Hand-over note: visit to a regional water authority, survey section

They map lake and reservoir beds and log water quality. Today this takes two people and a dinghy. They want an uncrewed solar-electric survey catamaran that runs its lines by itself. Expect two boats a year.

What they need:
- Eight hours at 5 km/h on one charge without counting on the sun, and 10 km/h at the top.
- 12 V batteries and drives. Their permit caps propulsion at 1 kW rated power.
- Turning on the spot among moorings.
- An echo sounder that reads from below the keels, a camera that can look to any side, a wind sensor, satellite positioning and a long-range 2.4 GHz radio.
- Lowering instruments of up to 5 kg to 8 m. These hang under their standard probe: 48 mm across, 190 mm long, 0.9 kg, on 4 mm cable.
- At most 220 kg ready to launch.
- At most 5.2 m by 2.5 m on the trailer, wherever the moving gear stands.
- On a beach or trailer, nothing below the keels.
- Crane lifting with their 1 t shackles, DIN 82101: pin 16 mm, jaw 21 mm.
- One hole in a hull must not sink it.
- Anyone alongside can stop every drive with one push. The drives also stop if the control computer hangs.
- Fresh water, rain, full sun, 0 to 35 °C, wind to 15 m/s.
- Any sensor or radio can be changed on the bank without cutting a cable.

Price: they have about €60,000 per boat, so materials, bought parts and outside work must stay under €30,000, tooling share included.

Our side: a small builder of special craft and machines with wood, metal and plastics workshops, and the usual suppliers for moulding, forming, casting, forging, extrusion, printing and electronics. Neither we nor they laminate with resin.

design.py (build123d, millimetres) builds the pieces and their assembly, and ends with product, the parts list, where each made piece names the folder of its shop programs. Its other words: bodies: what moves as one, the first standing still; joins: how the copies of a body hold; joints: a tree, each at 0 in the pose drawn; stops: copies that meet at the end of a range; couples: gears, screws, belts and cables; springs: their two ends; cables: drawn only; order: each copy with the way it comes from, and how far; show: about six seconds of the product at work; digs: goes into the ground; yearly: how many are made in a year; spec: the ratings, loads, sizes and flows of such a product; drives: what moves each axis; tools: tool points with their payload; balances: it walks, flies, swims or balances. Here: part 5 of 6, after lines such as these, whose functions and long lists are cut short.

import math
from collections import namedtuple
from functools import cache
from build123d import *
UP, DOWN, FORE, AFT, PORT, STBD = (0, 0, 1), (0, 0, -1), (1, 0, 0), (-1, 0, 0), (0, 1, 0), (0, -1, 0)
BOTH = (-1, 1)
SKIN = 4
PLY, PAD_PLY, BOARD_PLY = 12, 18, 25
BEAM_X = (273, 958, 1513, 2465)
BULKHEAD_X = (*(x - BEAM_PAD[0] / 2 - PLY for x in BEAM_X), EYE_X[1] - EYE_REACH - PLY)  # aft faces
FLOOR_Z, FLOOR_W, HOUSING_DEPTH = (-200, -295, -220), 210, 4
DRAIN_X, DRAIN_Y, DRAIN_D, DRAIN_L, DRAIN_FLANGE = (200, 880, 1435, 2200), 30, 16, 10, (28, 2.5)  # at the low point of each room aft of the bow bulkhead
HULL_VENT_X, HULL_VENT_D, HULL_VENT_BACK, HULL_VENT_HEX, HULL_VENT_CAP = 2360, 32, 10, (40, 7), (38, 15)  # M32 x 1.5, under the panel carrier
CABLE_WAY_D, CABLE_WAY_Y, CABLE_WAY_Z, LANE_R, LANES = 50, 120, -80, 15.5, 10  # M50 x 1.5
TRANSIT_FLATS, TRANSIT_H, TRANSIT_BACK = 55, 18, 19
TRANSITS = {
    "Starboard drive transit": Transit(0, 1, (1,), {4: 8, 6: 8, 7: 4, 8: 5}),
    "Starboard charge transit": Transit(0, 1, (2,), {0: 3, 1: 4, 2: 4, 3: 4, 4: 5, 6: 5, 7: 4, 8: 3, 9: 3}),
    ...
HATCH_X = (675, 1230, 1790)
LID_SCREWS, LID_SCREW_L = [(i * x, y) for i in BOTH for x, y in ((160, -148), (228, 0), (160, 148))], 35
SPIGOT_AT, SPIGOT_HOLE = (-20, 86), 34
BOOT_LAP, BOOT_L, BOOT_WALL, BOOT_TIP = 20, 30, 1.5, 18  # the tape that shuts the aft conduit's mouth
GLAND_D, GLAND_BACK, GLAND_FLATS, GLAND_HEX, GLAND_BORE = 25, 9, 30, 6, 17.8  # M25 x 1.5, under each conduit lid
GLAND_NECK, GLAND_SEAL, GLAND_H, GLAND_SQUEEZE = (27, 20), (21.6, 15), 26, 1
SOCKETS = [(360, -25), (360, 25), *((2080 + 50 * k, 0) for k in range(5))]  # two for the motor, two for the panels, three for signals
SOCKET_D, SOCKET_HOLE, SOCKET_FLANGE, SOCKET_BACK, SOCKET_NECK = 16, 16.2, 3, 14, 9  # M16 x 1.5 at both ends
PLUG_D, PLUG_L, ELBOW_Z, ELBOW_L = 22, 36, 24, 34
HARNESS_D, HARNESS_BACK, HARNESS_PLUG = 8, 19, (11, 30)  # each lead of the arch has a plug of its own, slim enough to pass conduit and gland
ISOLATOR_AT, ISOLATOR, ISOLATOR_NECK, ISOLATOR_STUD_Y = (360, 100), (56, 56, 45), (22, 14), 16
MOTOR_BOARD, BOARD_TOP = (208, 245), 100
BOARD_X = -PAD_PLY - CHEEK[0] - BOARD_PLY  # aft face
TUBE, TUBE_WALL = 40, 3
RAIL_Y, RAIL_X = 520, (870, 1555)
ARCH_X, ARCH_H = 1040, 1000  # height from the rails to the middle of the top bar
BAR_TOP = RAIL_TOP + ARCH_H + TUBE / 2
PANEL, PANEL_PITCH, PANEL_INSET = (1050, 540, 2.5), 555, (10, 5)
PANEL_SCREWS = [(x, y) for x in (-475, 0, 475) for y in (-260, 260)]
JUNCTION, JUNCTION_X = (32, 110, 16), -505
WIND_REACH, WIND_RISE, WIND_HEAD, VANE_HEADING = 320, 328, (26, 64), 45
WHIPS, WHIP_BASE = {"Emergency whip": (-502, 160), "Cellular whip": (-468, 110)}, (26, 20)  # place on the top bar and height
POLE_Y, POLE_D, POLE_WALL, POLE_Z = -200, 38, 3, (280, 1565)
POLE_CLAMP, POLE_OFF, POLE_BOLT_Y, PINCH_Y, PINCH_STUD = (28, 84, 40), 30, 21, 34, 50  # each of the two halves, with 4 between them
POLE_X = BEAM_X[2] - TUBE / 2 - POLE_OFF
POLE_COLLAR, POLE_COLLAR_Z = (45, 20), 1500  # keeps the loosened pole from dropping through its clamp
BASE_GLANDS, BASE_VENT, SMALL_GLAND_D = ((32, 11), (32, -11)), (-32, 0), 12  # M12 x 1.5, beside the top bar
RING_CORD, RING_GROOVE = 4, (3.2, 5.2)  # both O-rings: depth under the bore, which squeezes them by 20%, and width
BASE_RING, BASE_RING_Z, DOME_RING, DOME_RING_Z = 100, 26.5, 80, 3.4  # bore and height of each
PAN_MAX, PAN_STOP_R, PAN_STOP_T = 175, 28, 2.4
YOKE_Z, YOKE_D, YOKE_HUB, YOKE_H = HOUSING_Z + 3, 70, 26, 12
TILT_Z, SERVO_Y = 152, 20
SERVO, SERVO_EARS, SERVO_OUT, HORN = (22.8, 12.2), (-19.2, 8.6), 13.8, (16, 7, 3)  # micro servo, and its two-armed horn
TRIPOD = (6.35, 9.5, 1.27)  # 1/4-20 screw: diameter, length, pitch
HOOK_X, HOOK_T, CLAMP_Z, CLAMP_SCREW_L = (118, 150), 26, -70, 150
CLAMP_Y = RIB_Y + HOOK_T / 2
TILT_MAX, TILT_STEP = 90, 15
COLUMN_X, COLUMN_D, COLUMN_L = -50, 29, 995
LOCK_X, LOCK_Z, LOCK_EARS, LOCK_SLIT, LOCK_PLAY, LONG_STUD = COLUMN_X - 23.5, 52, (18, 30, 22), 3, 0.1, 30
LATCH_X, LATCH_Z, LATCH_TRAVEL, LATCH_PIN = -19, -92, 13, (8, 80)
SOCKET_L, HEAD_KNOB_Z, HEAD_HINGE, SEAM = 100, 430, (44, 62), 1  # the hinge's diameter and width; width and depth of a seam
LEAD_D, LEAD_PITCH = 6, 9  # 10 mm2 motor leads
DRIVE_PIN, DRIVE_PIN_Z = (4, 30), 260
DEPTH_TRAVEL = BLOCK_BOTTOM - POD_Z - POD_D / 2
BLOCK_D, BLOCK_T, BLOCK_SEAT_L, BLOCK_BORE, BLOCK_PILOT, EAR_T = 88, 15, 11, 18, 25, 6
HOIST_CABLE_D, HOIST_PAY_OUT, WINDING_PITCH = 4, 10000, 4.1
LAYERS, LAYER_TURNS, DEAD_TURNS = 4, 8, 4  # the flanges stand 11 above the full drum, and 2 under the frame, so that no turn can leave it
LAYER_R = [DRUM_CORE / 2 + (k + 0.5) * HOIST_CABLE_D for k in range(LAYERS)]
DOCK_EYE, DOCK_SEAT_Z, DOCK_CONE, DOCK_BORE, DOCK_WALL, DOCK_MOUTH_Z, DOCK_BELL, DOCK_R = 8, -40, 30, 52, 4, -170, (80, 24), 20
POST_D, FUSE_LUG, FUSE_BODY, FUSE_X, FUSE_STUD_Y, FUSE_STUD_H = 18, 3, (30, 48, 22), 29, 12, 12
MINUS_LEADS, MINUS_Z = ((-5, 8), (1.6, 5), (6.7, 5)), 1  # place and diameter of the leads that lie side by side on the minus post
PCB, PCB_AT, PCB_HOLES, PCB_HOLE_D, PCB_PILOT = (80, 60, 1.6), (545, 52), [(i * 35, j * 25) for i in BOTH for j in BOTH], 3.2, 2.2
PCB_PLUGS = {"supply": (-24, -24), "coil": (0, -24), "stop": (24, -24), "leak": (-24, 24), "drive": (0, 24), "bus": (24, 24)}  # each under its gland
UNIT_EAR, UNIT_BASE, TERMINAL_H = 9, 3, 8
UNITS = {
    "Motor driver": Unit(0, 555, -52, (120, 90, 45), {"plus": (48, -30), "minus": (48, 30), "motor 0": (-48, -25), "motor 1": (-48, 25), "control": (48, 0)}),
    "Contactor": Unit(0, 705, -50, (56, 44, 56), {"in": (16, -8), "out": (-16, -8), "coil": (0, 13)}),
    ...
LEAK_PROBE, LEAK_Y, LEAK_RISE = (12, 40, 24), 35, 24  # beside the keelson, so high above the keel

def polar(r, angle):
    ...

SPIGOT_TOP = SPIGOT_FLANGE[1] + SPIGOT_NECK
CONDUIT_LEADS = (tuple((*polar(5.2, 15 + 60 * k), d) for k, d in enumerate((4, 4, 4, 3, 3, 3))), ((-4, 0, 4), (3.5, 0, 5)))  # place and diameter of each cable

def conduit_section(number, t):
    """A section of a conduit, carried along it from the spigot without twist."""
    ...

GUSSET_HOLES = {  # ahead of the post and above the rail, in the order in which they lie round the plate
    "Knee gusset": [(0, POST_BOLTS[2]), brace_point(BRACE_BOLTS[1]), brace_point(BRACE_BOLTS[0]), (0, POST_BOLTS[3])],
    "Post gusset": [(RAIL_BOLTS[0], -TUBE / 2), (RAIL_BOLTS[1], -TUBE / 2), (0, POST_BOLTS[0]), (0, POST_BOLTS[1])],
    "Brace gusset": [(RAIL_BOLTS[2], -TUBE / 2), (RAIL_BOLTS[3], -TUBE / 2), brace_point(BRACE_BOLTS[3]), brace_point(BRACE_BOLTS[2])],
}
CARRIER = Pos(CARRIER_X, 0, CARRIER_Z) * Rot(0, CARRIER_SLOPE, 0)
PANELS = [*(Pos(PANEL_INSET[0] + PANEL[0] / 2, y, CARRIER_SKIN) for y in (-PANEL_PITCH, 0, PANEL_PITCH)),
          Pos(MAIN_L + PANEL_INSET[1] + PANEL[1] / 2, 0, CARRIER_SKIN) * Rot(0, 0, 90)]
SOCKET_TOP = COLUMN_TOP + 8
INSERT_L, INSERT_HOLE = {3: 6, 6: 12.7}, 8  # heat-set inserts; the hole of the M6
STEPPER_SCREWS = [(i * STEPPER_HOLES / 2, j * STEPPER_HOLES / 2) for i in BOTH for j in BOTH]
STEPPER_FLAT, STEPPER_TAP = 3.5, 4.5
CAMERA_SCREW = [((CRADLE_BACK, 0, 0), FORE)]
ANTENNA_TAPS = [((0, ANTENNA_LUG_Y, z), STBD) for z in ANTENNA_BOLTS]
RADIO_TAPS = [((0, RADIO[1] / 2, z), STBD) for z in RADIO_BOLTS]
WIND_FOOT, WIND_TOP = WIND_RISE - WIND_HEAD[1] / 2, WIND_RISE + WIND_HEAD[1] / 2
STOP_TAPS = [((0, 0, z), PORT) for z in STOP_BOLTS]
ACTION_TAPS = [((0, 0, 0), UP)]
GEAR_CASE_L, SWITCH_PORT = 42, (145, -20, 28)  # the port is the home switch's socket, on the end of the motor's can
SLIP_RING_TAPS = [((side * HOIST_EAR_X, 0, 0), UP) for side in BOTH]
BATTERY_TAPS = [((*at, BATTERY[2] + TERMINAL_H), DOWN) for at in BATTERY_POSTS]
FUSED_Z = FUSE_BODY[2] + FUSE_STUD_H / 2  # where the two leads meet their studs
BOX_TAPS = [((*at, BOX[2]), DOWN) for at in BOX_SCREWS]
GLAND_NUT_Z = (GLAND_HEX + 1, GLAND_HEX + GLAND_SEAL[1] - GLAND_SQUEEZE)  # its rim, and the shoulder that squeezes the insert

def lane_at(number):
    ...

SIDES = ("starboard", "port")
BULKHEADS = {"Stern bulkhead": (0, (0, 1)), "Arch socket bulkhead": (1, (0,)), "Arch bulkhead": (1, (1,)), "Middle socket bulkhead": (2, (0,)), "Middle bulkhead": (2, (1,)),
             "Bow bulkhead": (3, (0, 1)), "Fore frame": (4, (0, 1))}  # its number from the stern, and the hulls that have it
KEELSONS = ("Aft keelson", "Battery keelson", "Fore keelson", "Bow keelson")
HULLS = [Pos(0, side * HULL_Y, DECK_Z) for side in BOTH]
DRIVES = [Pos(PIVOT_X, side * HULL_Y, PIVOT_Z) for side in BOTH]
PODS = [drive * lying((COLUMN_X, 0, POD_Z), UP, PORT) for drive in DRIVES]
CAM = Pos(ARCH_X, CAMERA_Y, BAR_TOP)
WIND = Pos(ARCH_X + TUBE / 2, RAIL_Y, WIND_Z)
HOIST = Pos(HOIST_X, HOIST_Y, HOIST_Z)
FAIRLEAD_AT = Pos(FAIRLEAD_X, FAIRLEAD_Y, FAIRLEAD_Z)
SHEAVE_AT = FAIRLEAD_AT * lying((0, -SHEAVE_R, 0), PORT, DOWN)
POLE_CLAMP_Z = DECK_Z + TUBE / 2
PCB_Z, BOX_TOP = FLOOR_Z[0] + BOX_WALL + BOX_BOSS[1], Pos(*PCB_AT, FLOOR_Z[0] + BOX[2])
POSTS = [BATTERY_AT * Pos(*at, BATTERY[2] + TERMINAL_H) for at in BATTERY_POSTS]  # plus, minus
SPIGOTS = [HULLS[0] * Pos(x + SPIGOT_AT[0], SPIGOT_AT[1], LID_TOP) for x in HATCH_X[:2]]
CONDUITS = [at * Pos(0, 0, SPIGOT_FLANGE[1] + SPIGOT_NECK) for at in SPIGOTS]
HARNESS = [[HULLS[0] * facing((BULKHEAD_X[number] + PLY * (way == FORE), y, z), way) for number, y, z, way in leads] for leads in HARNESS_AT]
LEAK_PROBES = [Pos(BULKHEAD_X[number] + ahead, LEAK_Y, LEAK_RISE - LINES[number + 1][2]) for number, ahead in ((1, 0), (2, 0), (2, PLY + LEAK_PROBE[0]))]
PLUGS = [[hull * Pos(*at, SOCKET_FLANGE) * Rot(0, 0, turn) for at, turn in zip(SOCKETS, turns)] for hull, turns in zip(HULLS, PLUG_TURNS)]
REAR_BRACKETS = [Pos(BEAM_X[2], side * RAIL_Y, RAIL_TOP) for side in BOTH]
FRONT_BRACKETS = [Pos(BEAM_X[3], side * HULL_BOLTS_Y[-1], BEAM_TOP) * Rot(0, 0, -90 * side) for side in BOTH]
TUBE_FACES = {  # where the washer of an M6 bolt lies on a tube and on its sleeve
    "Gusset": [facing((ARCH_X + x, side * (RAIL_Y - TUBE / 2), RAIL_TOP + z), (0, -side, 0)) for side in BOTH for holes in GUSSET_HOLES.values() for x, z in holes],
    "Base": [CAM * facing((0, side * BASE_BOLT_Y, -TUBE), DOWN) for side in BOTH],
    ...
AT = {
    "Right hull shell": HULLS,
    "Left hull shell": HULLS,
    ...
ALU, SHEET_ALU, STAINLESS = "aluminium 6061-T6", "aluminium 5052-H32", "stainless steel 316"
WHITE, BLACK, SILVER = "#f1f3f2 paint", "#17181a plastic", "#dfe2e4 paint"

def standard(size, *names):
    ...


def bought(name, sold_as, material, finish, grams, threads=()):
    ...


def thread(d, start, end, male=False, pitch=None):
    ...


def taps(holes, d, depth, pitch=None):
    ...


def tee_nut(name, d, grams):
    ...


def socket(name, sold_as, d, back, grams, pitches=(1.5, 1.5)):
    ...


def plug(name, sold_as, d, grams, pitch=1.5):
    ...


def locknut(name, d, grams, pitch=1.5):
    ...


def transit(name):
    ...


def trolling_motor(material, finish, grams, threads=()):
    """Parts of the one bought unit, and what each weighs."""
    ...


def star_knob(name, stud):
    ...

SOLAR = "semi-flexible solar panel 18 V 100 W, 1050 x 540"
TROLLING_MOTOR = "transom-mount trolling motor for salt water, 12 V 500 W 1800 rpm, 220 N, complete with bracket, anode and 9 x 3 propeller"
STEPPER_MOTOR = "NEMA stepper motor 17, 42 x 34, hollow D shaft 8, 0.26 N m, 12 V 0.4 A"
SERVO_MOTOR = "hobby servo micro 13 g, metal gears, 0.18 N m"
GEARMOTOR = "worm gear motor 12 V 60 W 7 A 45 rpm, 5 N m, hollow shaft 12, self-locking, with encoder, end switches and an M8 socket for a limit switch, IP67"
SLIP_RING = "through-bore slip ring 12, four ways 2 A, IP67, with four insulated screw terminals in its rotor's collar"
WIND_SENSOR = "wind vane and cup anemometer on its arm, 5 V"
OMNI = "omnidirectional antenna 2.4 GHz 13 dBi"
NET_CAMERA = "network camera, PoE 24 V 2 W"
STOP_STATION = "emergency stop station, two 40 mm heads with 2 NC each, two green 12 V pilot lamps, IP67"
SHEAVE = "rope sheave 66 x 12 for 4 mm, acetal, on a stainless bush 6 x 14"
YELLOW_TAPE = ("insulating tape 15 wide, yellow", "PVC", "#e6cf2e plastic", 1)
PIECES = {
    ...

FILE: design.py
    **bought("Shaft circlip", "shaft circlip DIN 471 12 x 1, groove 11.5 x 1.1, stainless", "stainless spring steel 301", "stainless steel", 0.5),
    **standard("BEARING 6001", "Hoist bearing outer", "Hoist bearing inner"),  # sealed both sides
    **bought("Action insert", "knurled brass heat-set insert M6 x 12.7 for a hole of 8", "brass", "brass", 2.8, [thread(6, (0, 0, 0), (0, 0, -INSERT_L[6]))]),
    **{name: {"bought": "INSERT M3x6"} for name in ("Yoke insert", "Dome insert")},
    **{name: {"bought": f"ORING {bore}x{RING_CORD}", "material": "silicone"} for name, bore in (("Dome seal", DOME_RING), ("Base seal", BASE_RING))},  # 50 Shore A, greased
    **{name: {"bought": "GLAND M12", "material": "pa6", "finish": "light grey plastic"} for name in ("Motor gland", "Camera gland", "Box gland")},
    **bought("Base vent", "membrane vent M12 x 1.5 with its seal, IP68", "pa6", "light grey plastic", 3, [thread(SMALL_GLAND_D, (0, 0, 0), (0, 0, -8), male=True)]),
    **bought("Hull vent", "membrane vent M32 x 1.5 with its seal, 16 l/min at 12 mbar, IP68", "pa6", "light grey plastic", 20,
             [thread(HULL_VENT_D, (0, 0, 0), (0, 0, -HULL_VENT_BACK), True, 1.5)]),
    **standard("CLINCH M4", "Panel nut"), **standard("CLINCH M6", "Hoist nut", "Ear nut"),
    **tee_nut("Beam tee nut", 8, 7), **tee_nut("Transom tee nut", 8, 7), **tee_nut("Eye tee nut", 8, 7), **tee_nut("Hatch tee nut", 5, 3),
    **star_knob("Action knob", LONG_STUD), **star_knob("Pinch knob", PINCH_STUD),
    **socket("Motor socket", "single-pole panel socket M16, 70 A, keyed, IP68", SOCKET_D, SOCKET_BACK, 18),
    **plug("Motor plug", "single-pole plug M16, 70 A, keyed, IP68", SOCKET_D, 22),
    **socket("Deck socket", "circular panel socket M16, 2 to 12 poles, to 15 A, keyed, IP68", SOCKET_D, SOCKET_BACK, 10),
    **plug("Deck plug", "angled circular plug M16, 2 to 12 poles, to 15 A, keyed, IP68", SOCKET_D, 18),
    **socket("Harness socket", "circular panel socket M8, 4 to 8 poles, keyed, sealed to its panel, IP68", HARNESS_D, HARNESS_BACK, 6, (1, 1)),
    **plug("Harness plug", "circular plug M8, 4 to 8 poles, keyed, IP68", HARNESS_D, 6, 1),
    **plug("Switch plug", "circular plug M8, 4 to 8 poles, keyed, IP68", HARNESS_D, 6, 1),
    **socket("Coaxial socket", "coaxial panel socket FME, 50 ohm, sealed to its panel", HARNESS_D, HARNESS_BACK, 8, (1, 0.75)),
    **plug("Coaxial plug", "coaxial plug FME, 50 ohm", HARNESS_D, 6, 0.75),
    **{name: entry for way in TRANSITS for name, entry in transit(way).items()},
    **locknut("Socket nut", SOCKET_D, 2), **locknut("Harness nut", HARNESS_D, 0.5, 1), **locknut("Transit nut", CABLE_WAY_D, 8),
    **locknut("Drain nut", DRAIN_D, 2), **locknut("Box nut", SMALL_GLAND_D, 1), **locknut("Vent nut", HULL_VENT_D, 4),
    **bought("Drain plug", "garboard drain M16 x 1.5 with side ports, flush screw plug and seals, nylon", "pa6", "white plastic", 5, [thread(DRAIN_D, (0, 0, 0), (0, 0, -DRAIN_L), True, 1.5)]),
    **bought("Keel band", "keel guard strip 30 x 3, polyurethane, 3500 long", "TPU", "#f1f3f2 plastic", 380),
    **bought("Conduit gland", "cable gland body M25 x 1.5 with its sealing ring, nylon, IP68", "pa6", "light grey plastic", 10,
             [thread(GLAND_D, (0, 0, 0), (0, 0, -GLAND_BACK), male=True), thread(GLAND_NECK[0], (0, 0, GLAND_HEX), (0, 0, GLAND_NECK[1]), True, 1.5)]),
    **bought("Gland nut", "dome nut for a cable gland M25, nylon", "pa6", "light grey plastic", 6, [thread(GLAND_NECK[0], *[(0, 0, z) for z in GLAND_NUT_Z], pitch=1.5)]),
    **bought("Conduit boot", "self-fusing silicone tape 25 wide, with mastic", "silicone", "#e6cf2e rubber", 25),
    **bought("Terminal tape", "self-fusing silicone tape 25 wide, with mastic", "silicone", "#e6cf2e rubber", 3),
    **bought("Coil tie", "insulating tape 15 wide, red", "PVC", "red plastic", 1), **bought("Coil tape", *YELLOW_TAPE), **bought("Post tape", *YELLOW_TAPE), **bought("Bar tape", *YELLOW_TAPE),
    **bought("Battery strap", "battery tie-down, polyester webbing 38 x 1.5 with an acetal cam buckle", "fabric", "#17181a fabric", 70),
    **bought("Strap eye", "footman loop for 38 mm webbing, nylon", "pa6", BLACK, 9),
    **bought("Plus boot", "insulating boot for a battery terminal fuse block", "rubber EPDM", "red rubber", 25),
    **bought("Minus boot", "insulating boot for an M8 battery terminal", "rubber EPDM", "black rubber", 10),
    **bought("Board box", "flanged polycarbonate box 115 x 90, IP67, with board bosses and M4 inserts", "PC", "light grey plastic", 130, taps(BOX_TAPS, 4, 10)),
    **bought("Box lid", "polycarbonate lid for a box 115 x 90, IP67, drilled for six M12 glands", "PC", "clear", 45),
    **bought("Box gasket", "silicone gasket for a box 115 x 90", "silicone", "white rubber", 2),
    **bought("Sheave", SHEAVE, "acetal (POM)", BLACK, 50), **bought("Sheave bush", SHEAVE, STAINLESS, "stainless steel", 9),
    **bought("Lid spacer", "nylon spacer 8 x 5.3 x 3.5", "pa6", "white plastic", 0.1),
    **bought("Aft conduit", "flexible conduit 36 mm, PVC, 540 long", "PVC", "#f1f3f2 plastic", 170),
    **bought("Middle conduit", "flexible conduit 36 mm, PVC, 600 long", "PVC", "#f1f3f2 plastic", 190),
    **bought("Solar laminate", SOLAR, "PET", "#eef0f2 plastic", 1550), **bought("Solar cells", SOLAR, "silicon", "#272b55 plastic", 350),
    **bought("Junction box", SOLAR, "PC", BLACK, 100),
    **trolling_motor("pa6, glass-filled", BLACK, {"Clamp pad": 5, "Depth collar": 60, "Column knob": 14, "Motor head": 650, "Tiller": 120, "Propeller": 230}),
    **trolling_motor("pa6, glass-filled", BLACK, {"Clamp bracket": 900}, [thread(10, *[(x, side * CLAMP_Y, CLAMP_Z) for x in HOOK_X]) for side in BOTH]),
    **trolling_motor("pa6, glass-filled", BLACK, {"Tilt block": 400}, [thread(6, (LOCK_X, LOCK_SLIT / 2, LOCK_Z), (LOCK_X, LOCK_EARS[1] / 2, LOCK_Z))]),
    **trolling_motor("pa6, glass-filled", BLACK, {"Lock knob": 16}, [thread(6, (0, 0, 0), (0, 0, -LONG_STUD), male=True)]),
    **trolling_motor(STAINLESS, "stainless steel", {"Latch spring": 4, "Pivot bolt": 42, "Pivot nut": 5, "Propeller shaft": 100, "Propeller washer": 4, "Propeller nut": 11}),
    **trolling_motor(STAINLESS, "blackened steel", {"Clamp screw": 120}, [thread(10, (0, 0, 8), (0, 0, CLAMP_SCREW_L), male=True)]),
    **trolling_motor(STAINLESS, "blackened steel", {"Latch rod": 220}),
    **trolling_motor("glass fibre", BLACK, {"Column": 750}),
    **trolling_motor("aluminium", "#17181a paint", {"Pod": 5200}),  # with the whole motor inside
    **bought("Battery", "LiFePO4 battery 12 V 100 Ah with protection board and thermistor, 100 A, M8 terminals", "ABS", "#24282c plastic", 12000, taps(BATTERY_TAPS, 8, 14)),
    **bought("Terminal fuse", "battery terminal fuse block, two fuses 80 A and 20 A, 58 V", "copper", "copper", 130),
    **bought("Motor driver", "reversing PWM motor driver 12 V 60 A, 120 x 90, with current and fault outputs; limit set to 57 A for 10 s, then 42 A", "aluminium", "aluminium", 450),
    **bought("Contactor", "DC contactor 100 A, coil 12 V 4 W", "PA6", BLACK, 280),
    **bought("Breaker", "manual-reset circuit breaker 50 A 12 V", "PA6", BLACK, 130),
    **bought("Service breaker", "manual-reset circuit breaker 30 A 12 V", "PA6", BLACK, 130),
    **bought("Isolator", "battery isolator switch 12 V 275 A, panel mount, removable key, IP67", "PA6", "light grey plastic", 190,
             [thread(ISOLATOR_NECK[0], (0, 0, 0), (0, 0, ISOLATOR_NECK[1]), True, 1.5)]),
    **bought("Isolator nut", "sealing locknut M22 x 1.5, nylon", "pa6", "light grey plastic", 3, [thread(ISOLATOR_NECK[0], (0, 0, 0), (0, 0, 4), pitch=1.5)]),
    **bought("Aft conduit seal", "slit multi-hole sealing insert for an M25 gland, six cables of 3 to 4 mm", "rubber EPDM", "black rubber", 6),
    **bought("Middle conduit seal", "slit multi-hole sealing insert for an M25 gland, two cables of 4 to 5 mm", "rubber EPDM", "black rubber", 6),
    **bought("Cable clip", "nylon P-clip for cable 4 mm", "pa6", BLACK, 0.5),
    **bought("Line stopper", "conical line stopper 48 x 30, rubber, with a ring magnet", "rubber EPDM", "black rubber", 50),
    **bought("Home switch", "reed proximity switch 8 x 38, smooth barrel, NC, IP68", STAINLESS, "stainless steel", 12),
    **bought("Grommet", "push-in grommet 10 for cable 4 mm", "rubber EPDM", "black rubber", 0.5),
    **bought("Charge controller", "MPPT solar charge controller 12 V 15 A, with blocking diodes", "PC", "#2a7fc9 plastic", 500),
    **bought("Fuse block", "blade fuse block 12 V, two separate banks and a negative bus, fuses 2 to 10 A", "PC", "grey plastic", 150),
    **bought("Controller", "real-time controller 400 MHz 12 V 15 W, with analogue, serial, digital and drive modules; the drive module has a supply of its own", "aluminium", "grey paint", 1100),
    **bought("Router", "Ethernet router 12 V 5 W with PoE and cellular modem", "ABS", "white plastic", 220),
    **bought("Navigation unit", "inertial navigation unit 12 V 2 W", "aluminium", "orange paint", 150),
    **bought("Emergency radio", "emergency radio module 433 MHz 12 V 1 W with its own cell", "ABS", "yellow plastic", 280),
    **bought("Hoist driver", "reversing motor driver 12 V 10 A with encoder and limit switch inputs and a current limit", "aluminium", "aluminium", 120),
    **bought("Leak probe", "bilge water contact probe 5 V", "ABS", "blue plastic", 20),
    **bought("Pan stator", STEPPER_MOTOR, "steel", "blackened steel", 205, taps([((*at, 0), DOWN) for at in STEPPER_SCREWS], 3, STEPPER_TAP)),
    **bought("Pan shaft", STEPPER_MOTOR, "steel", "steel", 15),
    **bought("Servo case", SERVO_MOTOR, "pa6, glass-filled", BLACK, 12.7), **bought("Servo output", SERVO_MOTOR, "brass", "brass", 0.7, taps([((0, 0, SERVO_OUT), DOWN)], 2, 5)),
    **bought("Servo horn", "two-armed horn 16 for a splined output of 4.8, nylon", "pa6", "white plastic", 0.3),
    **bought("Camera", NET_CAMERA, "ABS", "white plastic", 40, taps(CAMERA_SCREW, TRIPOD[0], 8, TRIPOD[2])), **bought("Camera lens", NET_CAMERA, "glass", BLACK, 3),
    **bought("Antenna radome", OMNI, "glass fibre", "#f1f3f2 plastic", 1500), **bought("Antenna foot", OMNI, "aluminium", SILVER, 900, taps(ANTENNA_TAPS, 6, 16)),
    **bought("Radio", "outdoor wireless LAN radio 2.4 GHz, PoE 24 V 6 W", "ASA", "white plastic", 500, taps(RADIO_TAPS, 4, 10)),
    **bought("Wind arm", WIND_SENSOR, "ABS", BLACK, 420), **bought("Wind vane", WIND_SENSOR, "ABS", BLACK, 45),
    **bought("Wind cups", WIND_SENSOR, "PC", BLACK, 25),
    **bought("Stop box", STOP_STATION, "PC", BLACK, 170, taps(STOP_TAPS, 6, 18)), **bought("Stop button", STOP_STATION, "PC", "red plastic", 20),
    **bought("Pilot lamp", STOP_STATION, "PC", "#1f9a72 plastic", 12),
    **bought("Emergency whip", "whip antenna 433 MHz on a self-adhesive base, IP67", "ABS", BLACK, 35),
    **bought("Cellular whip", "cellular whip antenna on a self-adhesive base, IP67", "ABS", BLACK, 30),
    **bought("Satellite antenna", "satellite receiver with patch antenna 5 V 0.3 W, IP67", "ABS", "dark grey plastic", 45),
    **bought("Action camera", "action camera with its own cell, in a waterproof housing", "PC", "#5a6070 plastic", 150, taps(ACTION_TAPS, 6, 12)),
    **bought("Echo sounder", "echo sounder 200 kHz 12 V 1 W", "PVC", BLACK, 300),
    **bought("Hoist gearmotor", GEARMOTOR, "aluminium", "dark grey paint", 1300,
             [thread(HARNESS_D, SWITCH_PORT, Vector(SWITCH_PORT) + Vector(FORE) * SOCKET_NECK, True, 1)]), **bought("Hoist output", GEARMOTOR, STAINLESS, "stainless steel", 85),
    **bought("Slip ring stator", SLIP_RING, "aluminium", "aluminium", 110, taps(SLIP_RING_TAPS, 6, EAR_T)), **bought("Slip ring rotor", SLIP_RING, "brass", "brass", 70),
    **bought("Probe", "conductivity, temperature and depth probe 12 V 0.5 W", STAINLESS, "stainless steel", 900),
}


# ======== Bodies and joints ========

def copies(*names):
    return [f"{name}-{k + 1}" for name in names for k in range(len(AT[name]))]


def of(side, *names):
    """The copies of these pieces that belong to the starboard (0) or the port (1) side."""
    return [copy for name in names for copy, at in zip(copies(name), AT[name]) if (at.position.Y > 0) == side]


def one(side, name, number=0):
    return of(side, name)[number]


def point(frame, *at):
    return list((frame * Pos(*at)).position)


BODIES = {
    "frame": [],
    **{f"{word} {body}": members for s, word in enumerate(SIDES) for body, members in (
        ("tilt block", of(s, "Tilt block", "Latch spring", "Lock knob")),
        ("latch", of(s, "Latch rod")),
        ("leg", of(s, "Column", "Depth collar", "Motor head", "Tiller", "Column knob", "Pod")),
        ("rotor", of(s, "Propeller shaft", "Propeller", "Propeller washer", "Propeller nut")))},
    "pole": copies("Sounder pole", "Pole cap", "Pole collar", "Grommet", "Echo sounder"),
    "yoke": copies("Pan shaft", "Camera yoke", "Yoke insert", "Yoke screw", "Servo case", "Servo screw"),
    "camera": copies("Servo output", "Servo horn", "Camera cradle", "Horn screw", "Camera", "Camera lens", "Camera screw"),
    "vane": copies("Wind vane"),
    "cups": copies("Wind cups"),
    "drum": copies("Hoist drum", "Hoist shaft", "Shaft circlip", "Hoist bearing inner", "Hoist output", "Slip ring rotor", "Terminal tape", "Drum pin", "Cable clip", "Clip screw", "Output pin"),
    "sheave": copies("Sheave"),
    "probe": copies("Probe", "Line stopper"),
}


def joint(name, kind, on, moves, at, axis, **more):
    return {"name": name, "type": kind, "on": on, "moves": moves, "at": at, "axis": axis, **more}


def drive_joints(s):
    word, drive = SIDES[s], DRIVES[s]
    return [
        joint(f"{word} tilt", "hinge", "frame", f"{word} tilt block", point(drive, 0, 0, 0), PORT, range=[0, TILT_MAX], after={f"{word} latch": -LATCH_TRAVEL},
              holds_by=of(s, "Latch rod", "Clamp bracket")),
        joint(f"{word} latch", "slide", f"{word} tilt block", f"{word} latch", point(drive, LATCH_X, 0, 0), UP, range=[-LATCH_TRAVEL, 0]),
        joint(f"{word} column", "turn-slide", f"{word} tilt block", f"{word} leg", point(drive, COLUMN_X, 0, 0), UP, range=[0, DEPTH_TRAVEL],
              holds_by=of(s, "Tilt block", "Column")),
        joint(f"{word} propeller", "hinge", f"{word} leg", f"{word} rotor", point(PODS[s], 0, 0, DRIVE_PIN_Z), FORE),
    ]


HOIST_R = (LAYER_TURNS * sum(LAYER_R) - DEAD_TURNS * LAYER_R[0]) / (LAYERS * LAYER_TURNS - DEAD_TURNS)
CABLE_PER_DEGREE = math.radians(HOIST_R)
POLE_RANGE = [POLE_CLAMP_Z + POLE_CLAMP[2] / 2 - POLE_COLLAR_Z, POLE_CLAMP_Z - POLE_CLAMP[2] / 2 - POLE_Z[0]]
JOINTS = [
    *drive_joints(0), *drive_joints(1),
    joint("camera pan", "hinge", "frame", "yoke", point(CAM, 0, 0, YOKE_Z), UP, range=[-PAN_MAX, PAN_MAX]),
    joint("camera tilt", "hinge", "yoke", "camera", point(CAM, 0, 0, TILT_Z), STBD, range=[-30, 60]),
    joint("wind vane", "hinge", "frame", "vane", point(WIND, WIND_REACH, 0, WIND_TOP), UP, holds_by="load"),
    joint("wind cups", "hinge", "frame", "cups", point(WIND, WIND_REACH, 0, WIND_FOOT), UP, holds_by="load"),
    joint("sounder pole", "turn-slide", "frame", "pole", [POLE_X, POLE_Y, POLE_CLAMP_Z], UP, range=POLE_RANGE, holds_by=["Pole jaw-1", "Sounder pole-1"]),
    joint("hoist", "hinge", "frame", "drum", point(HOIST, 0, 0, 0), AFT, range=[0, HOIST_PAY_OUT / CABLE_PER_DEGREE]),
    joint("sheave", "hinge", "frame", "sheave", point(SHEAVE_AT, 0, 0, 0), AFT, holds_by="load"),  # the cable turns it
    joint("probe cable", "cord", "frame", "probe", point(FAIRLEAD_AT, 0, 0, DOCK_SEAT_Z), DOWN, range=[0, HOIST_PAY_OUT]),
]
STOPS = [{"joint": f"{word} {name}", "at": at, "between": of(s, *pair)} for s, word in enumerate(SIDES) for name, at, pair in (
    ("tilt", 0, ("Tilt block", "Clamp bracket")), ("tilt", TILT_MAX, ("Tilt block", "Clamp bracket")),
    ("latch", 0, ("Latch rod", "Tilt block")), ("latch", -LATCH_TRAVEL, ("Latch rod", "Tilt block")),
    ("column.slide", 0, ("Depth collar", "Tilt block")), ("column.slide", DEPTH_TRAVEL, ("Pod", "Tilt block")))]
STOPS += [{"joint": "camera pan", "at": side * PAN_MAX, "between": ["Camera yoke-1", "Camera housing-1"]} for side in BOTH]
STOPS += [{"joint": "sounder pole.slide", "at": at, "between": [stop, "Pole clamp-1"]} for at, stop in zip(POLE_RANGE, ("Pole collar-1", "Echo sounder-1"))]


def joined(how, hosts, *guests):
    """Joins each guest to its host: to the only one, or to the one of like number."""
    guests = [copy for group in guests for copy in group]
    return [[guest, hosts[k * len(hosts) // len(guests)], how] for k, guest in enumerate(guests)]


FLOORS = ("Aft floor", "Battery floor", "Starboard floor", "Port floor")
CONDUIT_SEALS = copies("Aft conduit seal", "Middle conduit seal")
CONDUIT_LID_SCREWS = copies("Lid screw")[:len(CONDUITS) * len(LID_SCREWS)]


def side_joins(s):
    floors, keelsons, bulkheads = of(s, *FLOORS), of(s, *KEELSONS), of(s, *BULKHEADS)
    return [
        *joined("weld", of(s, "Right hull shell"), of(s, "Left hull shell")),  # tacked, grooved along the seam with a scraper, welded with ASA rod and dressed flush
        *(join for half in of(s, "Right hull shell", "Left hull shell")  # methacrylate, which also fills the lap under the deck's lip
          for join in joined("glue", [half], of(s, "Deck", "Keel band", "Transom pad", "Transom plate"), bulkheads, keelsons)),
        *joined("glue", of(s, "Deck"), of(s, "Beam pad", "Eye pad", "Hatch frame", "Transom pad", *BULKHEADS)),
        *joined("glue", of(s, "Beam pad"), of(s, "Beam tee nut")), *joined("glue", of(s, "Transom pad"), of(s, "Transom tee nut")),
        *joined("glue", of(s, "Hatch frame"), of(s, "Hatch tee nut")), *joined("glue", of(s, "Eye pad"), of(s, "Eye tee nut")),
        *joined("glue", of(s, "Deck"), of(s, "Lifting eye", "Isolator", "Motor socket", "Deck socket")),  # bedded in sealant, and held by bolts or a nut
        *joined("glue", of(s, "Transom plate"), of(s, "Mount cheek")), *joined("glue", of(s, "Motor board"), of(s, "Mount cheek")),  # and screwed
        *joined("glue", of(s, "Mount cheek"), of(s, "Cheek strip")),
        *joined("sew", of(s, "Battery strap"), of(s, "Strap eye")),  # each end is bar-tacked round its eye
        *joined("press", of(s, "Terminal fuse", "Battery"), of(s, "Plus boot", "Minus boot")),
        *joined("glue", bulkheads[:4], of(s, "Beam pad")), *joined("glue", of(s, "Stern bulkhead", "Fore frame"), of(s, "Eye pad")),
        *joined("glue", of(s, "Transom pad"), of(s, "Eye pad")[:1]),
        *(join for inner in (floors, keelsons) for end in (0, 1) for join in joined("glue", bulkheads[end:end + len(inner)], inner)),
        *joined("glue", floors[1:2], keelsons[1:2]), *joined("glue", floors[:1], of(s, "Aft foam")),
        *joined("glue", of(s, "Stern bulkhead", "Fore frame"), of(s, "Stern foam", "Stem foam")),
        *joined("glue", [bulkheads[k] for k in (1, 2, 2)], of(s, "Leak probe")),
        *joined("weld", copies("Top bar"), of(s, "Starboard post", "Port post")),  # TIG, like all aluminium welds here
        *joined("weld", copies("Rear spar"), of(s, "Side stringer", "Inner stringer")),
        *joined("weld", copies("Middle spar"), of(s, "Side stringer", "Inner stringer", "Nose stringer", "Nose edge")),
        *joined("weld", copies("Nose spar"), of(s, "Nose stringer", "Nose edge")),
        *joined("glue", copies("Main skin"), of(s, "Side stringer", "Inner stringer")),  # polyurethane
        *joined("glue", copies("Nose skin"), of(s, "Nose stringer", "Nose edge")),
    ]


SKIN_NUTS = {"Main skin-1": copies("Panel nut")[:-len(PANEL_SCREWS)], "Nose skin-1": copies("Panel nut")[-len(PANEL_SCREWS):]}
JOINS = [
    *side_joins(0), *side_joins(1), *([nut, skin, "press"] for skin, nuts in SKIN_NUTS.items() for nut in nuts),
    *joined("glue", copies("Conduit lid"), copies("Conduit spigot")), *joined("glue", copies("Conduit spigot"), copies("Aft conduit", "Middle conduit")),
    *joined("press", copies("Conduit gland"), CONDUIT_SEALS), *joined("press", copies("Aft conduit"), copies("Conduit boot")),  # the tape is wound on stretched
    *joined("glue", copies("Front beam"), copies("Carrier pad")),
    *joined("glue", copies("Dome"), copies("Dome lid", "Dome flange")),
    *joined("press", copies("Camera yoke", "Action clamp"), copies("Yoke insert", "Action insert")),  # the inserts are melted in
    *joined("press", copies("Camera housing"), copies("Dome insert")),
    *joined("press", copies("Camera base", "Camera housing"), copies("Base seal", "Dome seal")),  # each O-ring is stretched into its groove
    *joined("glue", copies("Top bar"), copies("Satellite antenna", *WHIPS)),
    *joined("glue", copies("Starboard post"), copies("Post tape")), *joined("glue", copies("Top bar"), copies("Bar tape")),  # self-adhesive
    *joined("glue", copies("Solar laminate"), copies("Solar cells")), *joined("glue", copies("Solar laminate"), copies("Junction box")),  # as sold
    *joined("glue", copies("Sounder pole"), copies("Pole cap", "Pole collar", "Echo sounder")), *joined("press", copies("Sounder pole"), copies("Grommet")),
    *joined("press", copies("Hoist bracket"), copies("Hoist nut", "Ear nut")),
    *joined("press", copies("Bearing block"), copies("Hoist bearing outer")),
    *joined("press", copies("Hoist shaft"), copies("Hoist bearing inner", "Drum pin", "Output pin")),  # the inner rings are a push fit (j5)
    *joined("snap", copies("Hoist shaft"), copies("Shaft circlip")),
    *joined("press", copies("Probe"), copies("Line stopper")),
    *joined("glue", copies("Fairlead"), copies("Home switch")),  # bedded in sealant, flush with the dock's bore
    *joined("glue", copies("Hoist shaft"), copies("Slip ring rotor")),  # retaining compound
    *joined("press", copies("Slip ring rotor"), copies("Terminal tape")),  # wound on stretched
]


# ======== Order of assembly ========
# Screws in tapped holes are set with a medium thread-locker, and through-bolts have lock nuts. Glue lines are eased by hand to the formed shells.

def put(names, way=UP, travel=30):
    return {"put": [names] if isinstance(names, str) else names, "from": list(way), "travel": travel}


def in_place(names, how):
    return {"put": names, "in_place": how}


def aside(name, steps, way=UP, travel=30):
    """Built on the bench, then put in as one."""
    return [{"group": name, "steps": steps}, put(f"@{name}", way, travel)]


def fasten(names, travel):
    """Screws, nuts and washers come along their own axes; those that point the same way share a step."""
    ways = {}
    for copy in names:
        name, number = copy.rsplit("-", 1)
        ways.setdefault(tuple(round(v, 6) + 0 for v in AT[name][int(number) - 1].z_axis.direction), []).append(copy)
    return [put(group, way, travel) for way, group in ways.items()]


def bolted(*groups):
    """The sleeves and washers of these groups of M6 bolts, then the bolts."""
    owners = [group for group, faces in TUBE_FACES.items() for _ in faces]
    backing = [[copy for copy, owner in zip(copies(name), owners) if owner in groups] for name in ("Tube sleeve", "Tube washer")]
    return [*fasten(backing[0], 50), *fasten(backing[1], 20), *fasten(copies(*(f"{group} bolt" for group in groups)), 60)]


def hull_steps(s):
    word = SIDES[s]
    floors, keelsons, bulkheads = of(s, *FLOORS), of(s, *KEELSONS), of(s, *BULKHEADS)
    rooms = [piece for k, keelson in enumerate(keelsons) for piece in (keelson, *floors[k:k + 1], bulkheads[k + 1])]
    spine = [put(bulkheads[0]), *(put(piece, FORE, 20) for piece in rooms), put(of(s, "Stem foam"), FORE), put(of(s, "Stern foam"), AFT), put(of(s, "Aft foam"), DOWN),
             put(of(s, "Leak probe"), PORT, 60), *fasten(of(s, *TRANSITS, "Harness socket", "Coaxial socket"), 40), *fasten(of(s, "Transit nut", "Harness nut"), 30)]
    left = [put(of(s, "Left hull shell")), *fasten(of(s, "Drain plug"), 20), *fasten(of(s, "Drain nut"), 15)]
    box_lid = [put(of(s, "Box lid")), put(of(s, "Box gasket"), DOWN), put(of(s, "Box gland")), put(of(s, "Box nut"), DOWN)]
    deck = [put(of(s, "Deck")), put(of(s, "Beam pad", "Eye pad", "Hatch frame", "Isolator"), DOWN, 70), *fasten(of(s, "Beam tee nut", "Eye tee nut", "Hatch tee nut"), 60),
            put(of(s, "Lifting eye", "Motor socket", "Deck socket", "Hull vent", "Isolator nut")), *fasten(of(s, "Socket nut", "Vent nut"), 60), *fasten(of(s, "Eye bolt"), 90)]
    mount = [put(of(s, "Transom plate")), put(of(s, "Mount cheek"), AFT), *fasten(of(s, "Plate screw"), 55), *fasten(of(s, "Cheek strip"), 20)]
    return [
        put(of(s, "Right hull shell")), *aside(f"{word} transom pad", [put(of(s, "Transom pad")), *fasten(of(s, "Transom tee nut"), 20)], PORT, 150),
        *aside(f"{word} spine", spine, PORT, 220), *aside(f"{word} left half", left, PORT, 220), put(of(s, "Keel band"), DOWN),
        *aside(f"{word} deck", deck, UP, 80), *aside(f"{word} mount", mount, AFT),
        *fasten(of(s, "Transom washer"), 200), *fasten(of(s, "Transom bolt"), 230), put(of(s, "Motor board"), AFT), *fasten(of(s, "Board screw"), 55),
        put(of(s, "Battery tray", *UNITS), UP, 340), put(of(s, "Strap eye", "Watchdog board"), UP, 340), *fasten(of(s, "Strap screw", "Unit screw", "PCB screw"), 340),
        *aside(f"{word} box lid", box_lid, UP, 200), *fasten(of(s, "Box screw"), 200),
        put(of(s, "Battery"), UP, 340), in_place(of(s, "Battery strap"), "threaded"), put(of(s, "Terminal fuse"), UP, 100), *fasten(of(s, "Terminal bolt"), 100),
        put(of(s, "Plus boot", "Minus boot"), UP, 100),
        put(of(s, "Hatch gasket")), put(of(s, "Lid spacer")), put(of(s, "Hatch lid")), *fasten(but(of(s, "Lid screw"), CONDUIT_LID_SCREWS), 45),
    ]

def held_by_bracket(name):
    """Those copies of a beam or rail fastener that also hold a bracket of the carrier."""
    spots = [at.position for at in REAR_BRACKETS + FRONT_BRACKETS]
    return [copy for copy, at in zip(copies(name), AT[name]) if any(math.dist(tuple(at.position)[:2], tuple(spot)[:2]) < 1 for spot in spots)]


def but(names, later):
    return [copy for copy in names if copy not in later]


def beam_bolts(s):
    return [step for name in ("Beam washer", "Beam bolt") for step in fasten(but(of(s, name), held_by_bracket(name)), 80)]


ARCH_STEPS = [
    put("Top bar-1"), put(copies("Starboard post", "Port post"), DOWN, 50), put(copies("Brace"), FORE), put(copies("Rail"), DOWN),
    put(of(0, *GUSSET_HOLES), STBD), put(of(1, *GUSSET_HOLES), PORT), *bolted("Gusset"), *fasten(copies("Gusset nut"), 20),
]
CARRIER_UP = CARRIER.z_axis.direction
CARRIER_STEPS = [
    put("Middle spar-1"), put(copies("Side stringer", "Inner stringer", "Nose stringer", "Nose edge"), CARRIER_UP, 40), put(copies("Rear spar", "Nose spar"), CARRIER_UP, 40),
    *(step for skin, nuts in SKIN_NUTS.items() for step in aside(skin[:-2].lower(), [put(skin), *fasten(nuts, 10)], CARRIER_UP, 40)),
    put(copies("Solar laminate", "Solar cells", "Junction box"), CARRIER_UP, 40), *fasten(copies("Panel screw"), 30),
    put(copies("Rear bracket"), AFT), put("Front bracket-1", STBD), put("Front bracket-2", PORT), *fasten(copies("Spar sleeve"), 35),
    *fasten(copies("Carrier bolt"), 70), *fasten(copies("Spar washer"), 20), *fasten(copies("Carrier nut"), 15),
]
FORE_BEARING, AFT_BEARING = ([f"Hoist bearing outer-{k}", f"Hoist bearing inner-{k}"] for k in (1, 2))
# The fore bearing is pressed onto the bare shaft by its inner ring, gets its circlip, and is then pressed into its block by its outer ring.
# The aft one is pressed into its loose block by its outer ring, and then onto the shaft by its inner ring, with the shaft's fore end on the anvil.
HOIST_STEPS = [  # on the bench
    put("Hoist bracket-1"), *fasten(copies("Hoist nut", "Ear nut"), 20),
    put("Bearing block-1", FORE), put(copies("Slip ring stator", "Slip ring rotor"), DOWN, 100), *fasten(copies("Slip ring screw"), 40),
    *aside("drum", [put("Hoist drum-1"), put("Cable clip-1", FORE), *fasten(copies("Clip screw"), 30)], DOWN, 130),
    *aside("hoist shaft", [put("Hoist shaft-1"), put(FORE_BEARING, FORE), put("Shaft circlip-1", FORE, 10)], FORE, 250),
    *aside("aft bearing", [put("Bearing block-2"), put(AFT_BEARING, AFT)], AFT, 90),
    put(copies("Hoist gearmotor", "Hoist output"), AFT, 70), *fasten(copies("Ear bolt"), 80), *fasten(copies("Drum pin", "Output pin"), 50),
]
FAIRLEAD_STEPS = [put("Fairlead-1"), put(copies("Sheave", "Sheave bush"), STBD, 80), *fasten(copies("Home switch"), 40)]
BASE_STEPS = [put("Camera base-1"), put("Base seal-1"), *fasten(copies("Motor gland", "Camera gland", "Base vent"), 20)]
CAMERA_STEPS = [
    put("Camera housing-1"), put(copies("Dome seal", "Dome insert")), put(copies("Pan stator", "Pan shaft"), DOWN, 110), *fasten(copies("Stepper screw"), 30),
    *aside("yoke", [put("Camera yoke-1"), put("Yoke insert-1", AFT, 40), put(copies("Servo case", "Servo output"), STBD, 80), *fasten(copies("Servo screw"), 60),
                    put("Servo horn-1", STBD, 50), put("Camera cradle-1", STBD, 50), put("Horn screw-1", STBD, 50),
                    put(copies("Camera", "Camera lens"), FORE, 50), *fasten(copies("Camera screw"), 30)]),
    *fasten(copies("Yoke screw"), 60), *aside("dome", [put("Dome-1"), put("Dome lid-1"), put("Dome flange-1", DOWN)], UP, 90), *fasten(copies("Dome screw"), 12),
]
# Each lead is fed through conduit, spigot, gland and nut with its plug on; the insert is then laid round them, the plugs are mated, and the lid is closed.
LID_GROUPS = [{"group": f"lid {k}", "steps": [put(f"Conduit lid-{k}"), put(f"Conduit spigot-{k}"), put(f"{name}-1", UP, 40),
                                              *(put(piece, DOWN) for piece in (f"Conduit gland-{k}", f"{name} seal-1", f"Gland nut-{k}"))]}
              for k, name in enumerate(("Aft conduit", "Middle conduit"), 1)]
ARCH_PLUGS = {copy: at for name in ("Harness plug", "Coaxial plug") for copy, at in zip(copies(name), AT[name])}
DRIVE_PARTS = [name for name, piece in PIECES.items() if piece.get("bought") == TROLLING_MOTOR]
ORDER = [
    *hull_steps(0), put(copies("Stern beam", "Arch beam", "Middle beam", "Front beam"), UP, 80), put(copies("Beam sleeve"), UP, 50), *beam_bolts(0),
    *aside("port hull", hull_steps(1), DOWN, 150), *beam_bolts(1),
    put(copies("Rail sleeve"), UP, 50), *aside("arch", ARCH_STEPS, UP, 50),
    *(step for name in ("Rail washer", "Rail bolt", "Rail nut") for step in fasten(but(copies(name), held_by_bracket(name)), 110)),
    *aside("hoist", HOIST_STEPS, DOWN), *aside("fairlead", FAIRLEAD_STEPS, AFT), *bolted("Hoist", "Fairlead"), *fasten(copies("Fairlead washer"), 20), *fasten(copies("Fairlead nut"), 20),
    *fasten(copies("Switch plug"), 20),
    *aside("probe", [put("Probe-1"), put("Line stopper-1")], DOWN, 140),
    put("Pole clamp-1", AFT), *bolted("Pole"),
    *aside("pole", [put("Sounder pole-1"), put("Pole collar-1", UP, 80), put("Pole cap-1"), put("Grommet-1", AFT, 10), put("Echo sounder-1", DOWN, 40)], AFT, 60),
    put("Pole jaw-1", AFT), *fasten(copies("Pinch washer"), 20), *fasten(copies("Pinch knob"), 60), put(copies("Deck plug"), UP, 15),
    put(copies("Carrier pad")), *aside("carrier", CARRIER_STEPS, UP, 100),
    *fasten(held_by_bracket("Rail washer") + held_by_bracket("Beam washer"), 110), *fasten(held_by_bracket("Rail bolt") + copies("Bracket bolt"), 110),
    *fasten(held_by_bracket("Rail nut"), 30),
    *aside("camera base", BASE_STEPS), *bolted("Base"), *aside("camera head", CAMERA_STEPS), *fasten(copies("Housing screw"), 20),
    *aside("radio", [put("Radio hanger-1"), put("Radio-1", STBD), *fasten(copies("Radio screw"), 15)], STBD),
    put(copies("Antenna foot", "Antenna radome"), STBD), *bolted("Antenna"),
    put("U-bolt-1", AFT, 80), put(copies("Wind arm", "Wind vane", "Wind cups"), FORE, 40), *fasten(copies("U-bolt nut"), 20),
    *(put(of(s, "Stop box", "Stop button", "Pilot lamp"), way) for s, way in enumerate((PORT, STBD))), *bolted("Stop"),
    put(copies("Satellite antenna", *WHIPS)),
    *aside("action camera", [put("Action clamp-1"), put("Action insert-1", UP, 20), put("Action camera-1"), *fasten(copies("Action bolt"), 90)], FORE, 60),
    *fasten(copies("Action knob"), 30),
    *LID_GROUPS,
    *({"put": [plug for plug, at in ARCH_PLUGS.items() if at.z_axis.direction.X * reach > 0], "path": [[reach, 0, 0], [0, 0, 120]]} for reach in (-50, 105)),
    put("@lid 1", UP, 40), {"put": ["@lid 2"], "path": [[0, 0, 220], [0, -500, 0]]}, *fasten(CONDUIT_LID_SCREWS, 45),
    in_place(copies("Conduit boot", "Coil tie", "Coil tape", "Post tape", "Bar tape", "Terminal tape"), "wound"),
    *({"put": of(s, *DRIVE_PARTS), "path": [[0, 0, 125], [-400, 0, 0]]} for s in range(2)), put(copies("Motor plug"), UP, 15),
]


# ======== Cables ========
# Rails, one in each hull: 12 V from its 100 Ah battery, 100 A at most, through two fuses on the plus post. Lugs and plugs inside the hulls are left off
#   Charging: two panels (18 V, 11 A), charge controller, 20 A fuse (4 mm2); 15 A, whether the isolator is on or off.
#   Drive: 80 A fuse, isolator, 50 A breaker, contactor, 60 A driver (16 mm2), deck sockets, motor (10 mm2); 42 A, and 57 A for 10 s at the driver's limit.
#   Switched: from the contactor's output (10 mm2) to the fuse block's second bank; 1 A for pan and tilt to starboard, 7 A for the hoist to port.
#   Service: isolator, 30 A breaker, the fuse block's first bank (4 mm2), and a fused two-core cable to each unit; 3 A to starboard, 1 A to port.
#   From the controller, each in its own cable: fused 12 V, 0.2 A for sounder and probe, and 5 V, 0.2 A for wind sensor and satellite receiver.
#   24 V PoE, 0.4 A from the router: radio and camera.
# The two stop stations are in series: any button opens both contactors' coil circuits (0.33 A each), and so cuts all five drives. So does a watchdog board, in its hull, if the heartbeat fails.
# At each station a green lamp lies across each coil. The three leak probes of a hull, one under each hatch, lie in parallel; they raise an alarm and start the run home, and cut nothing.
# Propeller motors: each on its driver, whose speed and direction come from the hull's watchdog board, and whose current and fault signals go back to it.
#   The driver folds back to the motor's rated 42 A after 10 s. Whenever it reports its limit, the board eases to half throttle, where a free propeller draws 15 A.
#   Over 40 A there for 2 s is a fouled one: the board stops that motor and reports it, and drops the contactor if the current stays.
#   The breaker backs up a driver that fails closed. The motors have no brake and no encoder.
# Pan stepper (0.4 A) and tilt servo (5 V, 0.6 A): the controller's drive module, by one cable to the red housing.
# Hoist gearmotor, its encoder, end switches and the home switch: the hoist driver, fused at 10 A and limited to 7 A, which is 80 to 100 N on an aramid-cored cable that bears 1500 N.
#   The home switch sees the stopper enter the dock, however the cable lies on the drum; the hoist then creeps on to its limit, and the worm holds the stopper in its seat.
# Probe: through the slip ring to the controller. The controller's link crosses to the port hull's hoist driver, navigation unit and watchdog board.
# Emergency radio and router: each has a coaxial cable to its whip on the arch. The action camera runs on its own cell and has no cable.
# Every lead from outside ends in a plug of its own: on the deck, or for the arch under the two conduit lids, with a loop that lets the lid be laid aside.
# Every cable passes a bulkhead by a gland or a sealed socket, so a leak stays in its room.
# Fuses, breakers, drive and watchdog board lie under the aft lid, and the battery under the middle one. The fore lid is undone with a ring spanner, lifted 10
# and drawn out sideways; for work under it the carrier comes off by four plugs and four bolts.

RED_LEAD, BLACK_LEAD, WHITE_LEAD, GREY_LEAD, YELLOW_LEAD = "red rubber", "black rubber", "white rubber", "grey rubber", "yellow rubber"
WORLD, UNDER_DECK = Pos(), -70
SLACK_AT, SLACK_R = (90, 80, 4), 50
LOOP_Z = -48
SERVICE_LOOPS = ([((-180, 86), (-180, -90), (90, -90))] * 6, [((80, 86), (80, -70), (-190, -70)), ((80, 86), (80, -90), (-110, -90), (-110, -40))])  # from the middle of each hatch


def on(frame, *corners, body="frame"):
    return [(body, (frame * Pos(*corner)).position) for corner in corners]


def cable(d, finish, *stretches, bend=3.3):
    """A cable along the corners of its stretches, rounded to so many diameters, or as far as the straights allow."""
    corners = [corner for stretch in stretches for corner in stretch]
    legs = [b - a for (_, a), (_, b) in zip(corners, corners[1:])]
    need = [0, *(bend * d * math.tan(math.radians(a.get_angle(b)) / 2) for a, b in zip(legs, legs[1:])), 0]
    fits = [min(1, leg.length / (need[k] + need[k + 1] + 0.01)) for k, leg in enumerate(legs)]
    points = [(*corners[0], legs[0])]
    for k, (body, at) in enumerate(corners[1:-1], 1):
        reach = need[k] * min(fits[k - 1:k + 1])
        points += [(body, at - legs[k - 1].normalized() * reach, legs[k - 1]), (body, at + legs[k].normalized() * reach, legs[k])]
    points.append((*corners[-1], legs[-1]))
    kept = [point for point, after in zip(points, points[1:]) if (after[1] - point[1]).length > 1] + points[-1:]
    return {"d": d, "finish": finish, "through": [[body, [round(v, 2) for v in at], [round(v, 4) for v in way.normalized()]] for body, at, way in kept]}


def rise(s, name, terminal, top=-110):
    """From a unit's terminal or a plug of the watchdog board, straight up."""
    if name == "Watchdog board":
        x, y, z = Vector(*PCB_AT, PCB_Z + PCB[2]) + Vector(PCB_PLUGS[terminal])
    else:
        unit = UNITS[name]
        x, y, z = Vector(unit.x, unit.y, FLOOR_Z[unit.floor] + unit.size[2] + TERMINAL_H) + Vector(unit.terminals[terminal])
    return on(HULLS[s], (x, y, z), (x, y, top))


def drop(*terminal, **top):
    return rise(*terminal, **top)[::-1]


def lane(s, side, number, *bulkheads):
    """Forward through the transits on one side of these bulkheads."""
    y, z, _ = Vector(side * CABLE_WAY_Y, CABLE_WAY_Z) + Vector(lane_at(number))
    return on(HULLS[s], (BULKHEAD_X[bulkheads[0]] - 36, y, z), (BULKHEAD_X[bulkheads[-1]] + PLY + TRANSIT_H + 28, y, z))


def from_probe(s, number, outlet, ahead):
    """From the top of a leak probe, out past the floor's edge and up beside it."""
    x, top = -LEAK_PROBE[0] / 2, LEAK_PROBE[2]
    return on(HULLS[s] * LEAK_PROBES[number], (x, 8 * outlet, top), (x, 8 * outlet, top + 20), (x + ahead, CABLE_WAY_Y - LEAK_Y, top + 20), (x + ahead, CABLE_WAY_Y - LEAK_Y, top + 130))


def from_socket(s, number):
    """From the back of a deck socket, down into the hull."""
    return on(HULLS[s], (*SOCKETS[number], -SOCKET_BACK), (*SOCKETS[number], UNDER_DECK))


def to_plug(s, number):
    """Into an angled plug on the deck."""
    return on(PLUGS[s][number], (ELBOW_L + 35, 0, ELBOW_Z), (ELBOW_L, 0, ELBOW_Z))


def conduit(number, lead):
    """In at a conduit's mouth, down through its gland, and round the service loop to the lead's plug."""
    x, y, _ = CONDUIT_LEADS[number][lead]
    mouth, loop = CONDUITS[number] * conduit_section(number, 1), HULLS[0] * Pos(HATCH_X[number] + x, y, LOOP_Z + x)
    return [*on(mouth, (x, y, BOOT_L + 10), (x, y, -BOOT_LAP)), *(corner for k in range(8, 0, -1) for corner in on(CONDUITS[number] * conduit_section(number, k / 9), (x, y, 0))),
            *on(SPIGOTS[number], (x, y, SPIGOT_TOP), (x, y, -PAD_PLY - GLAND_H)), *on(loop, *[(*at, 0) for at in (SPIGOT_AT, *SERVICE_LOOPS[number][lead])]),
            *on(HARNESS[number][lead], *[(0, 0, SOCKET_FLANGE + HARNESS_PLUG[1] + z) for z in (35, 0)])]


def from_harness(number, lead):
    """From the back of a lead's socket."""
    return on(HARNESS[number][lead], *[(0, 0, -HARNESS_BACK - z) for z in (0, 40)])


def motor_lead(s, pole):
    """Out of the head, down beside the column and clear of the latch's lever to its plug; a loop on the deck is the slack for tilt and depth."""
    leg, y, inboard = f"{SIDES[s]} leg", BOTH[pole] * (LEAD_D / 2 + 0.05), -BOTH[s]
    apart, crest = inboard * y, SOCKET_TOP + 26 - 1.5 * inboard * y
    loop = [Vector(*polar(SLACK_R - apart, 45 * k - 90), k) + Vector(SLACK_AT) for k in range(9)]
    return cable(LEAD_D, (RED_LEAD, BLACK_LEAD)[pole != s],
                 on(DRIVES[s], *[(COLUMN_X, BOTH[pole] * LEAD_PITCH / 2, z) for z in (SOCKET_TOP, crest)],
                    *[(COLUMN_X, inboard * (out - apart), z) for out, z in ((48, crest), (48, SOCKET_TOP - 60), (24, SOCKET_TOP - SOCKET_L - 50), (24, 200))], body=leg),
                 on(HULLS[s], (BOARD_X - 15, inboard * (84 - apart), BOARD_TOP + 120), (BOARD_X + 45, inboard * (84 - apart), BOARD_TOP + 25), (-50, inboard * (62 + apart), 16),
                    *[(p.X, inboard * p.Y, p.Z) for p in loop], (215, inboard * (36 + apart), LEAD_D + 6), (BEAM_X[0] - 25, inboard * (44 + apart), 64)),
                 on(PLUGS[s][pole], (0, 0, PLUG_L + 30), (0, 0, PLUG_L)))


def hull_cables(s):
    hull, board, plus, minus = HULLS[s], "Watchdog board", *(HULLS[s] * post for post in POSTS)
    studs = [on(hull * Pos(*ISOLATOR_AT, -SKIN - ISOLATOR[2] - TERMINAL_H), *[(0, side * ISOLATOR_STUD_Y, z) for z in (0, -38)]) for side in BOTH]
    to_minus = [on(minus, (x, 48 + 2 * d, MINUS_Z), (x, math.sqrt((POST_D / 2) ** 2 - x ** 2), MINUS_Z)) for x, d in MINUS_LEADS]
    return [
        # drive
        cable(8, RED_LEAD, studs[1], lane(s, 1, 4, 1), on(plus, (-40, FUSE_STUD_Y, FUSED_Z), (FUSE_X - 4, FUSE_STUD_Y, FUSED_Z))),
        cable(8, RED_LEAD, studs[0], drop(s, "Breaker", "in", top=-95)),
        cable(8, RED_LEAD, rise(s, "Breaker", "out", -105), drop(s, "Contactor", "in", top=-105)),
        cable(8, RED_LEAD, rise(s, "Contactor", "out", -105), drop(s, "Motor driver", "plus", top=-105)),
        cable(8, BLACK_LEAD, rise(s, "Motor driver", "minus", -100), lane(s, 1, 6, 1), to_minus[0]),
        *(motor_lead(s, pole) for pole in range(2)),
        *(cable(LEAD_D, (RED_LEAD, BLACK_LEAD)[pole != s], from_socket(s, pole), drop(s, "Motor driver", f"motor {pole}")) for pole in range(2)),
        cable(LEAD_D, RED_LEAD, rise(s, "Contactor", "out", -92), drop(s, "Fuse block", "switched in", top=-92)),
        # service and charging
        cable(8, RED_LEAD, rise(s, "Breaker", "in", -120), drop(s, "Service breaker", "in", top=-120)),
        cable(5, RED_LEAD, rise(s, "Service breaker", "out", -130), drop(s, "Fuse block", "service in", top=-130)),
        cable(5, BLACK_LEAD, rise(s, "Fuse block", "minus"), lane(s, 1, 8, 1), to_minus[1]),
        cable(5, RED_LEAD, rise(s, "Charge controller", "plus", -120), lane(s, 1, 4, 2)[::-1],
              on(plus, (250, 10, FUSED_Z), (200, -FUSE_STUD_Y, FUSED_Z), (FUSE_X + 4, -FUSE_STUD_Y, FUSED_Z))),
        cable(5, BLACK_LEAD, rise(s, "Charge controller", "minus", -130), lane(s, 1, 6, 2)[::-1], to_minus[2]),
        *(cable(5, WHITE_LEAD, from_socket(s, 2 + k), drop(s, "Charge controller", f"panel {k}", top=-80 + 8 * k)) for k in range(2)),
        # watchdog board
        *(cable(4, GREY_LEAD, rise(s, *start, top), drop(s, board, plug, top=top))
          for start, plug, top in ((("Fuse block", "board"), "supply", -104), (("Contactor", "coil"), "coil", -98), (("Motor driver", "control"), "drive", -110))),
        cable(4, GREY_LEAD, from_probe(s, 0, 1, -70), on(hull, (800, CABLE_WAY_Y, -105)), drop(s, board, "leak", top=-105)),
        cable(4, GREY_LEAD, from_probe(s, 0, -1, -30), lane(s, 1, 7, 1), from_probe(s, 1, 1, -70)[::-1]),
        cable(4, GREY_LEAD, from_probe(s, 1, -1, -30), lane(s, 1, 7, 2), from_probe(s, 2, 0, 40)[::-1]),
    ]


def panel_lead(number, s, socket):
    """Two cores from a junction box, round the carrier's edge and under it to their plug on the deck."""
    box, z = CARRIER * PANELS[number], PANEL[2] + JUNCTION[2] / 2
    if number == 3:
        way = [*on(box, (JUNCTION_X, JUNCTION[1] / 2, z)),
               *on(CARRIER, (1180, -520, 7), (930, -690, 7), (700, -835, 7), (600, -900, -5)), *on(HULLS[s], (2100, -135, 40))]
    else:
        y = BOTH[s] * (JUNCTION[1] / 2 + 30)
        way = [*on(box, (JUNCTION_X, BOTH[s] * JUNCTION[1] / 2, z), (JUNCTION_X, y, z), (JUNCTION_X - 48, y, z), (JUNCTION_X - 48, y, -42), (JUNCTION_X + 60, y, -36)),
               *on(HULLS[s], (1960, -BOTH[s] * (190 + 12 * socket), 46))]
    return cable(5, WHITE_LEAD, way, to_plug(s, 2 + socket))


POST_AFT, BAR_Z = ARCH_X - TUBE / 2 - 2.5, BAR_TOP - TUBE / 2


def down_the_post(number, top):
    """Down the starboard post's aft face and through the aft conduit."""
    y = -RAIL_Y + 15 - 6 * number
    return [*on(WORLD, (POST_AFT, y, top), (POST_AFT, y, 1070), (POST_AFT - 6, -RAIL_Y - TUBE / 2 - number, 1010)), *conduit(0, number)]
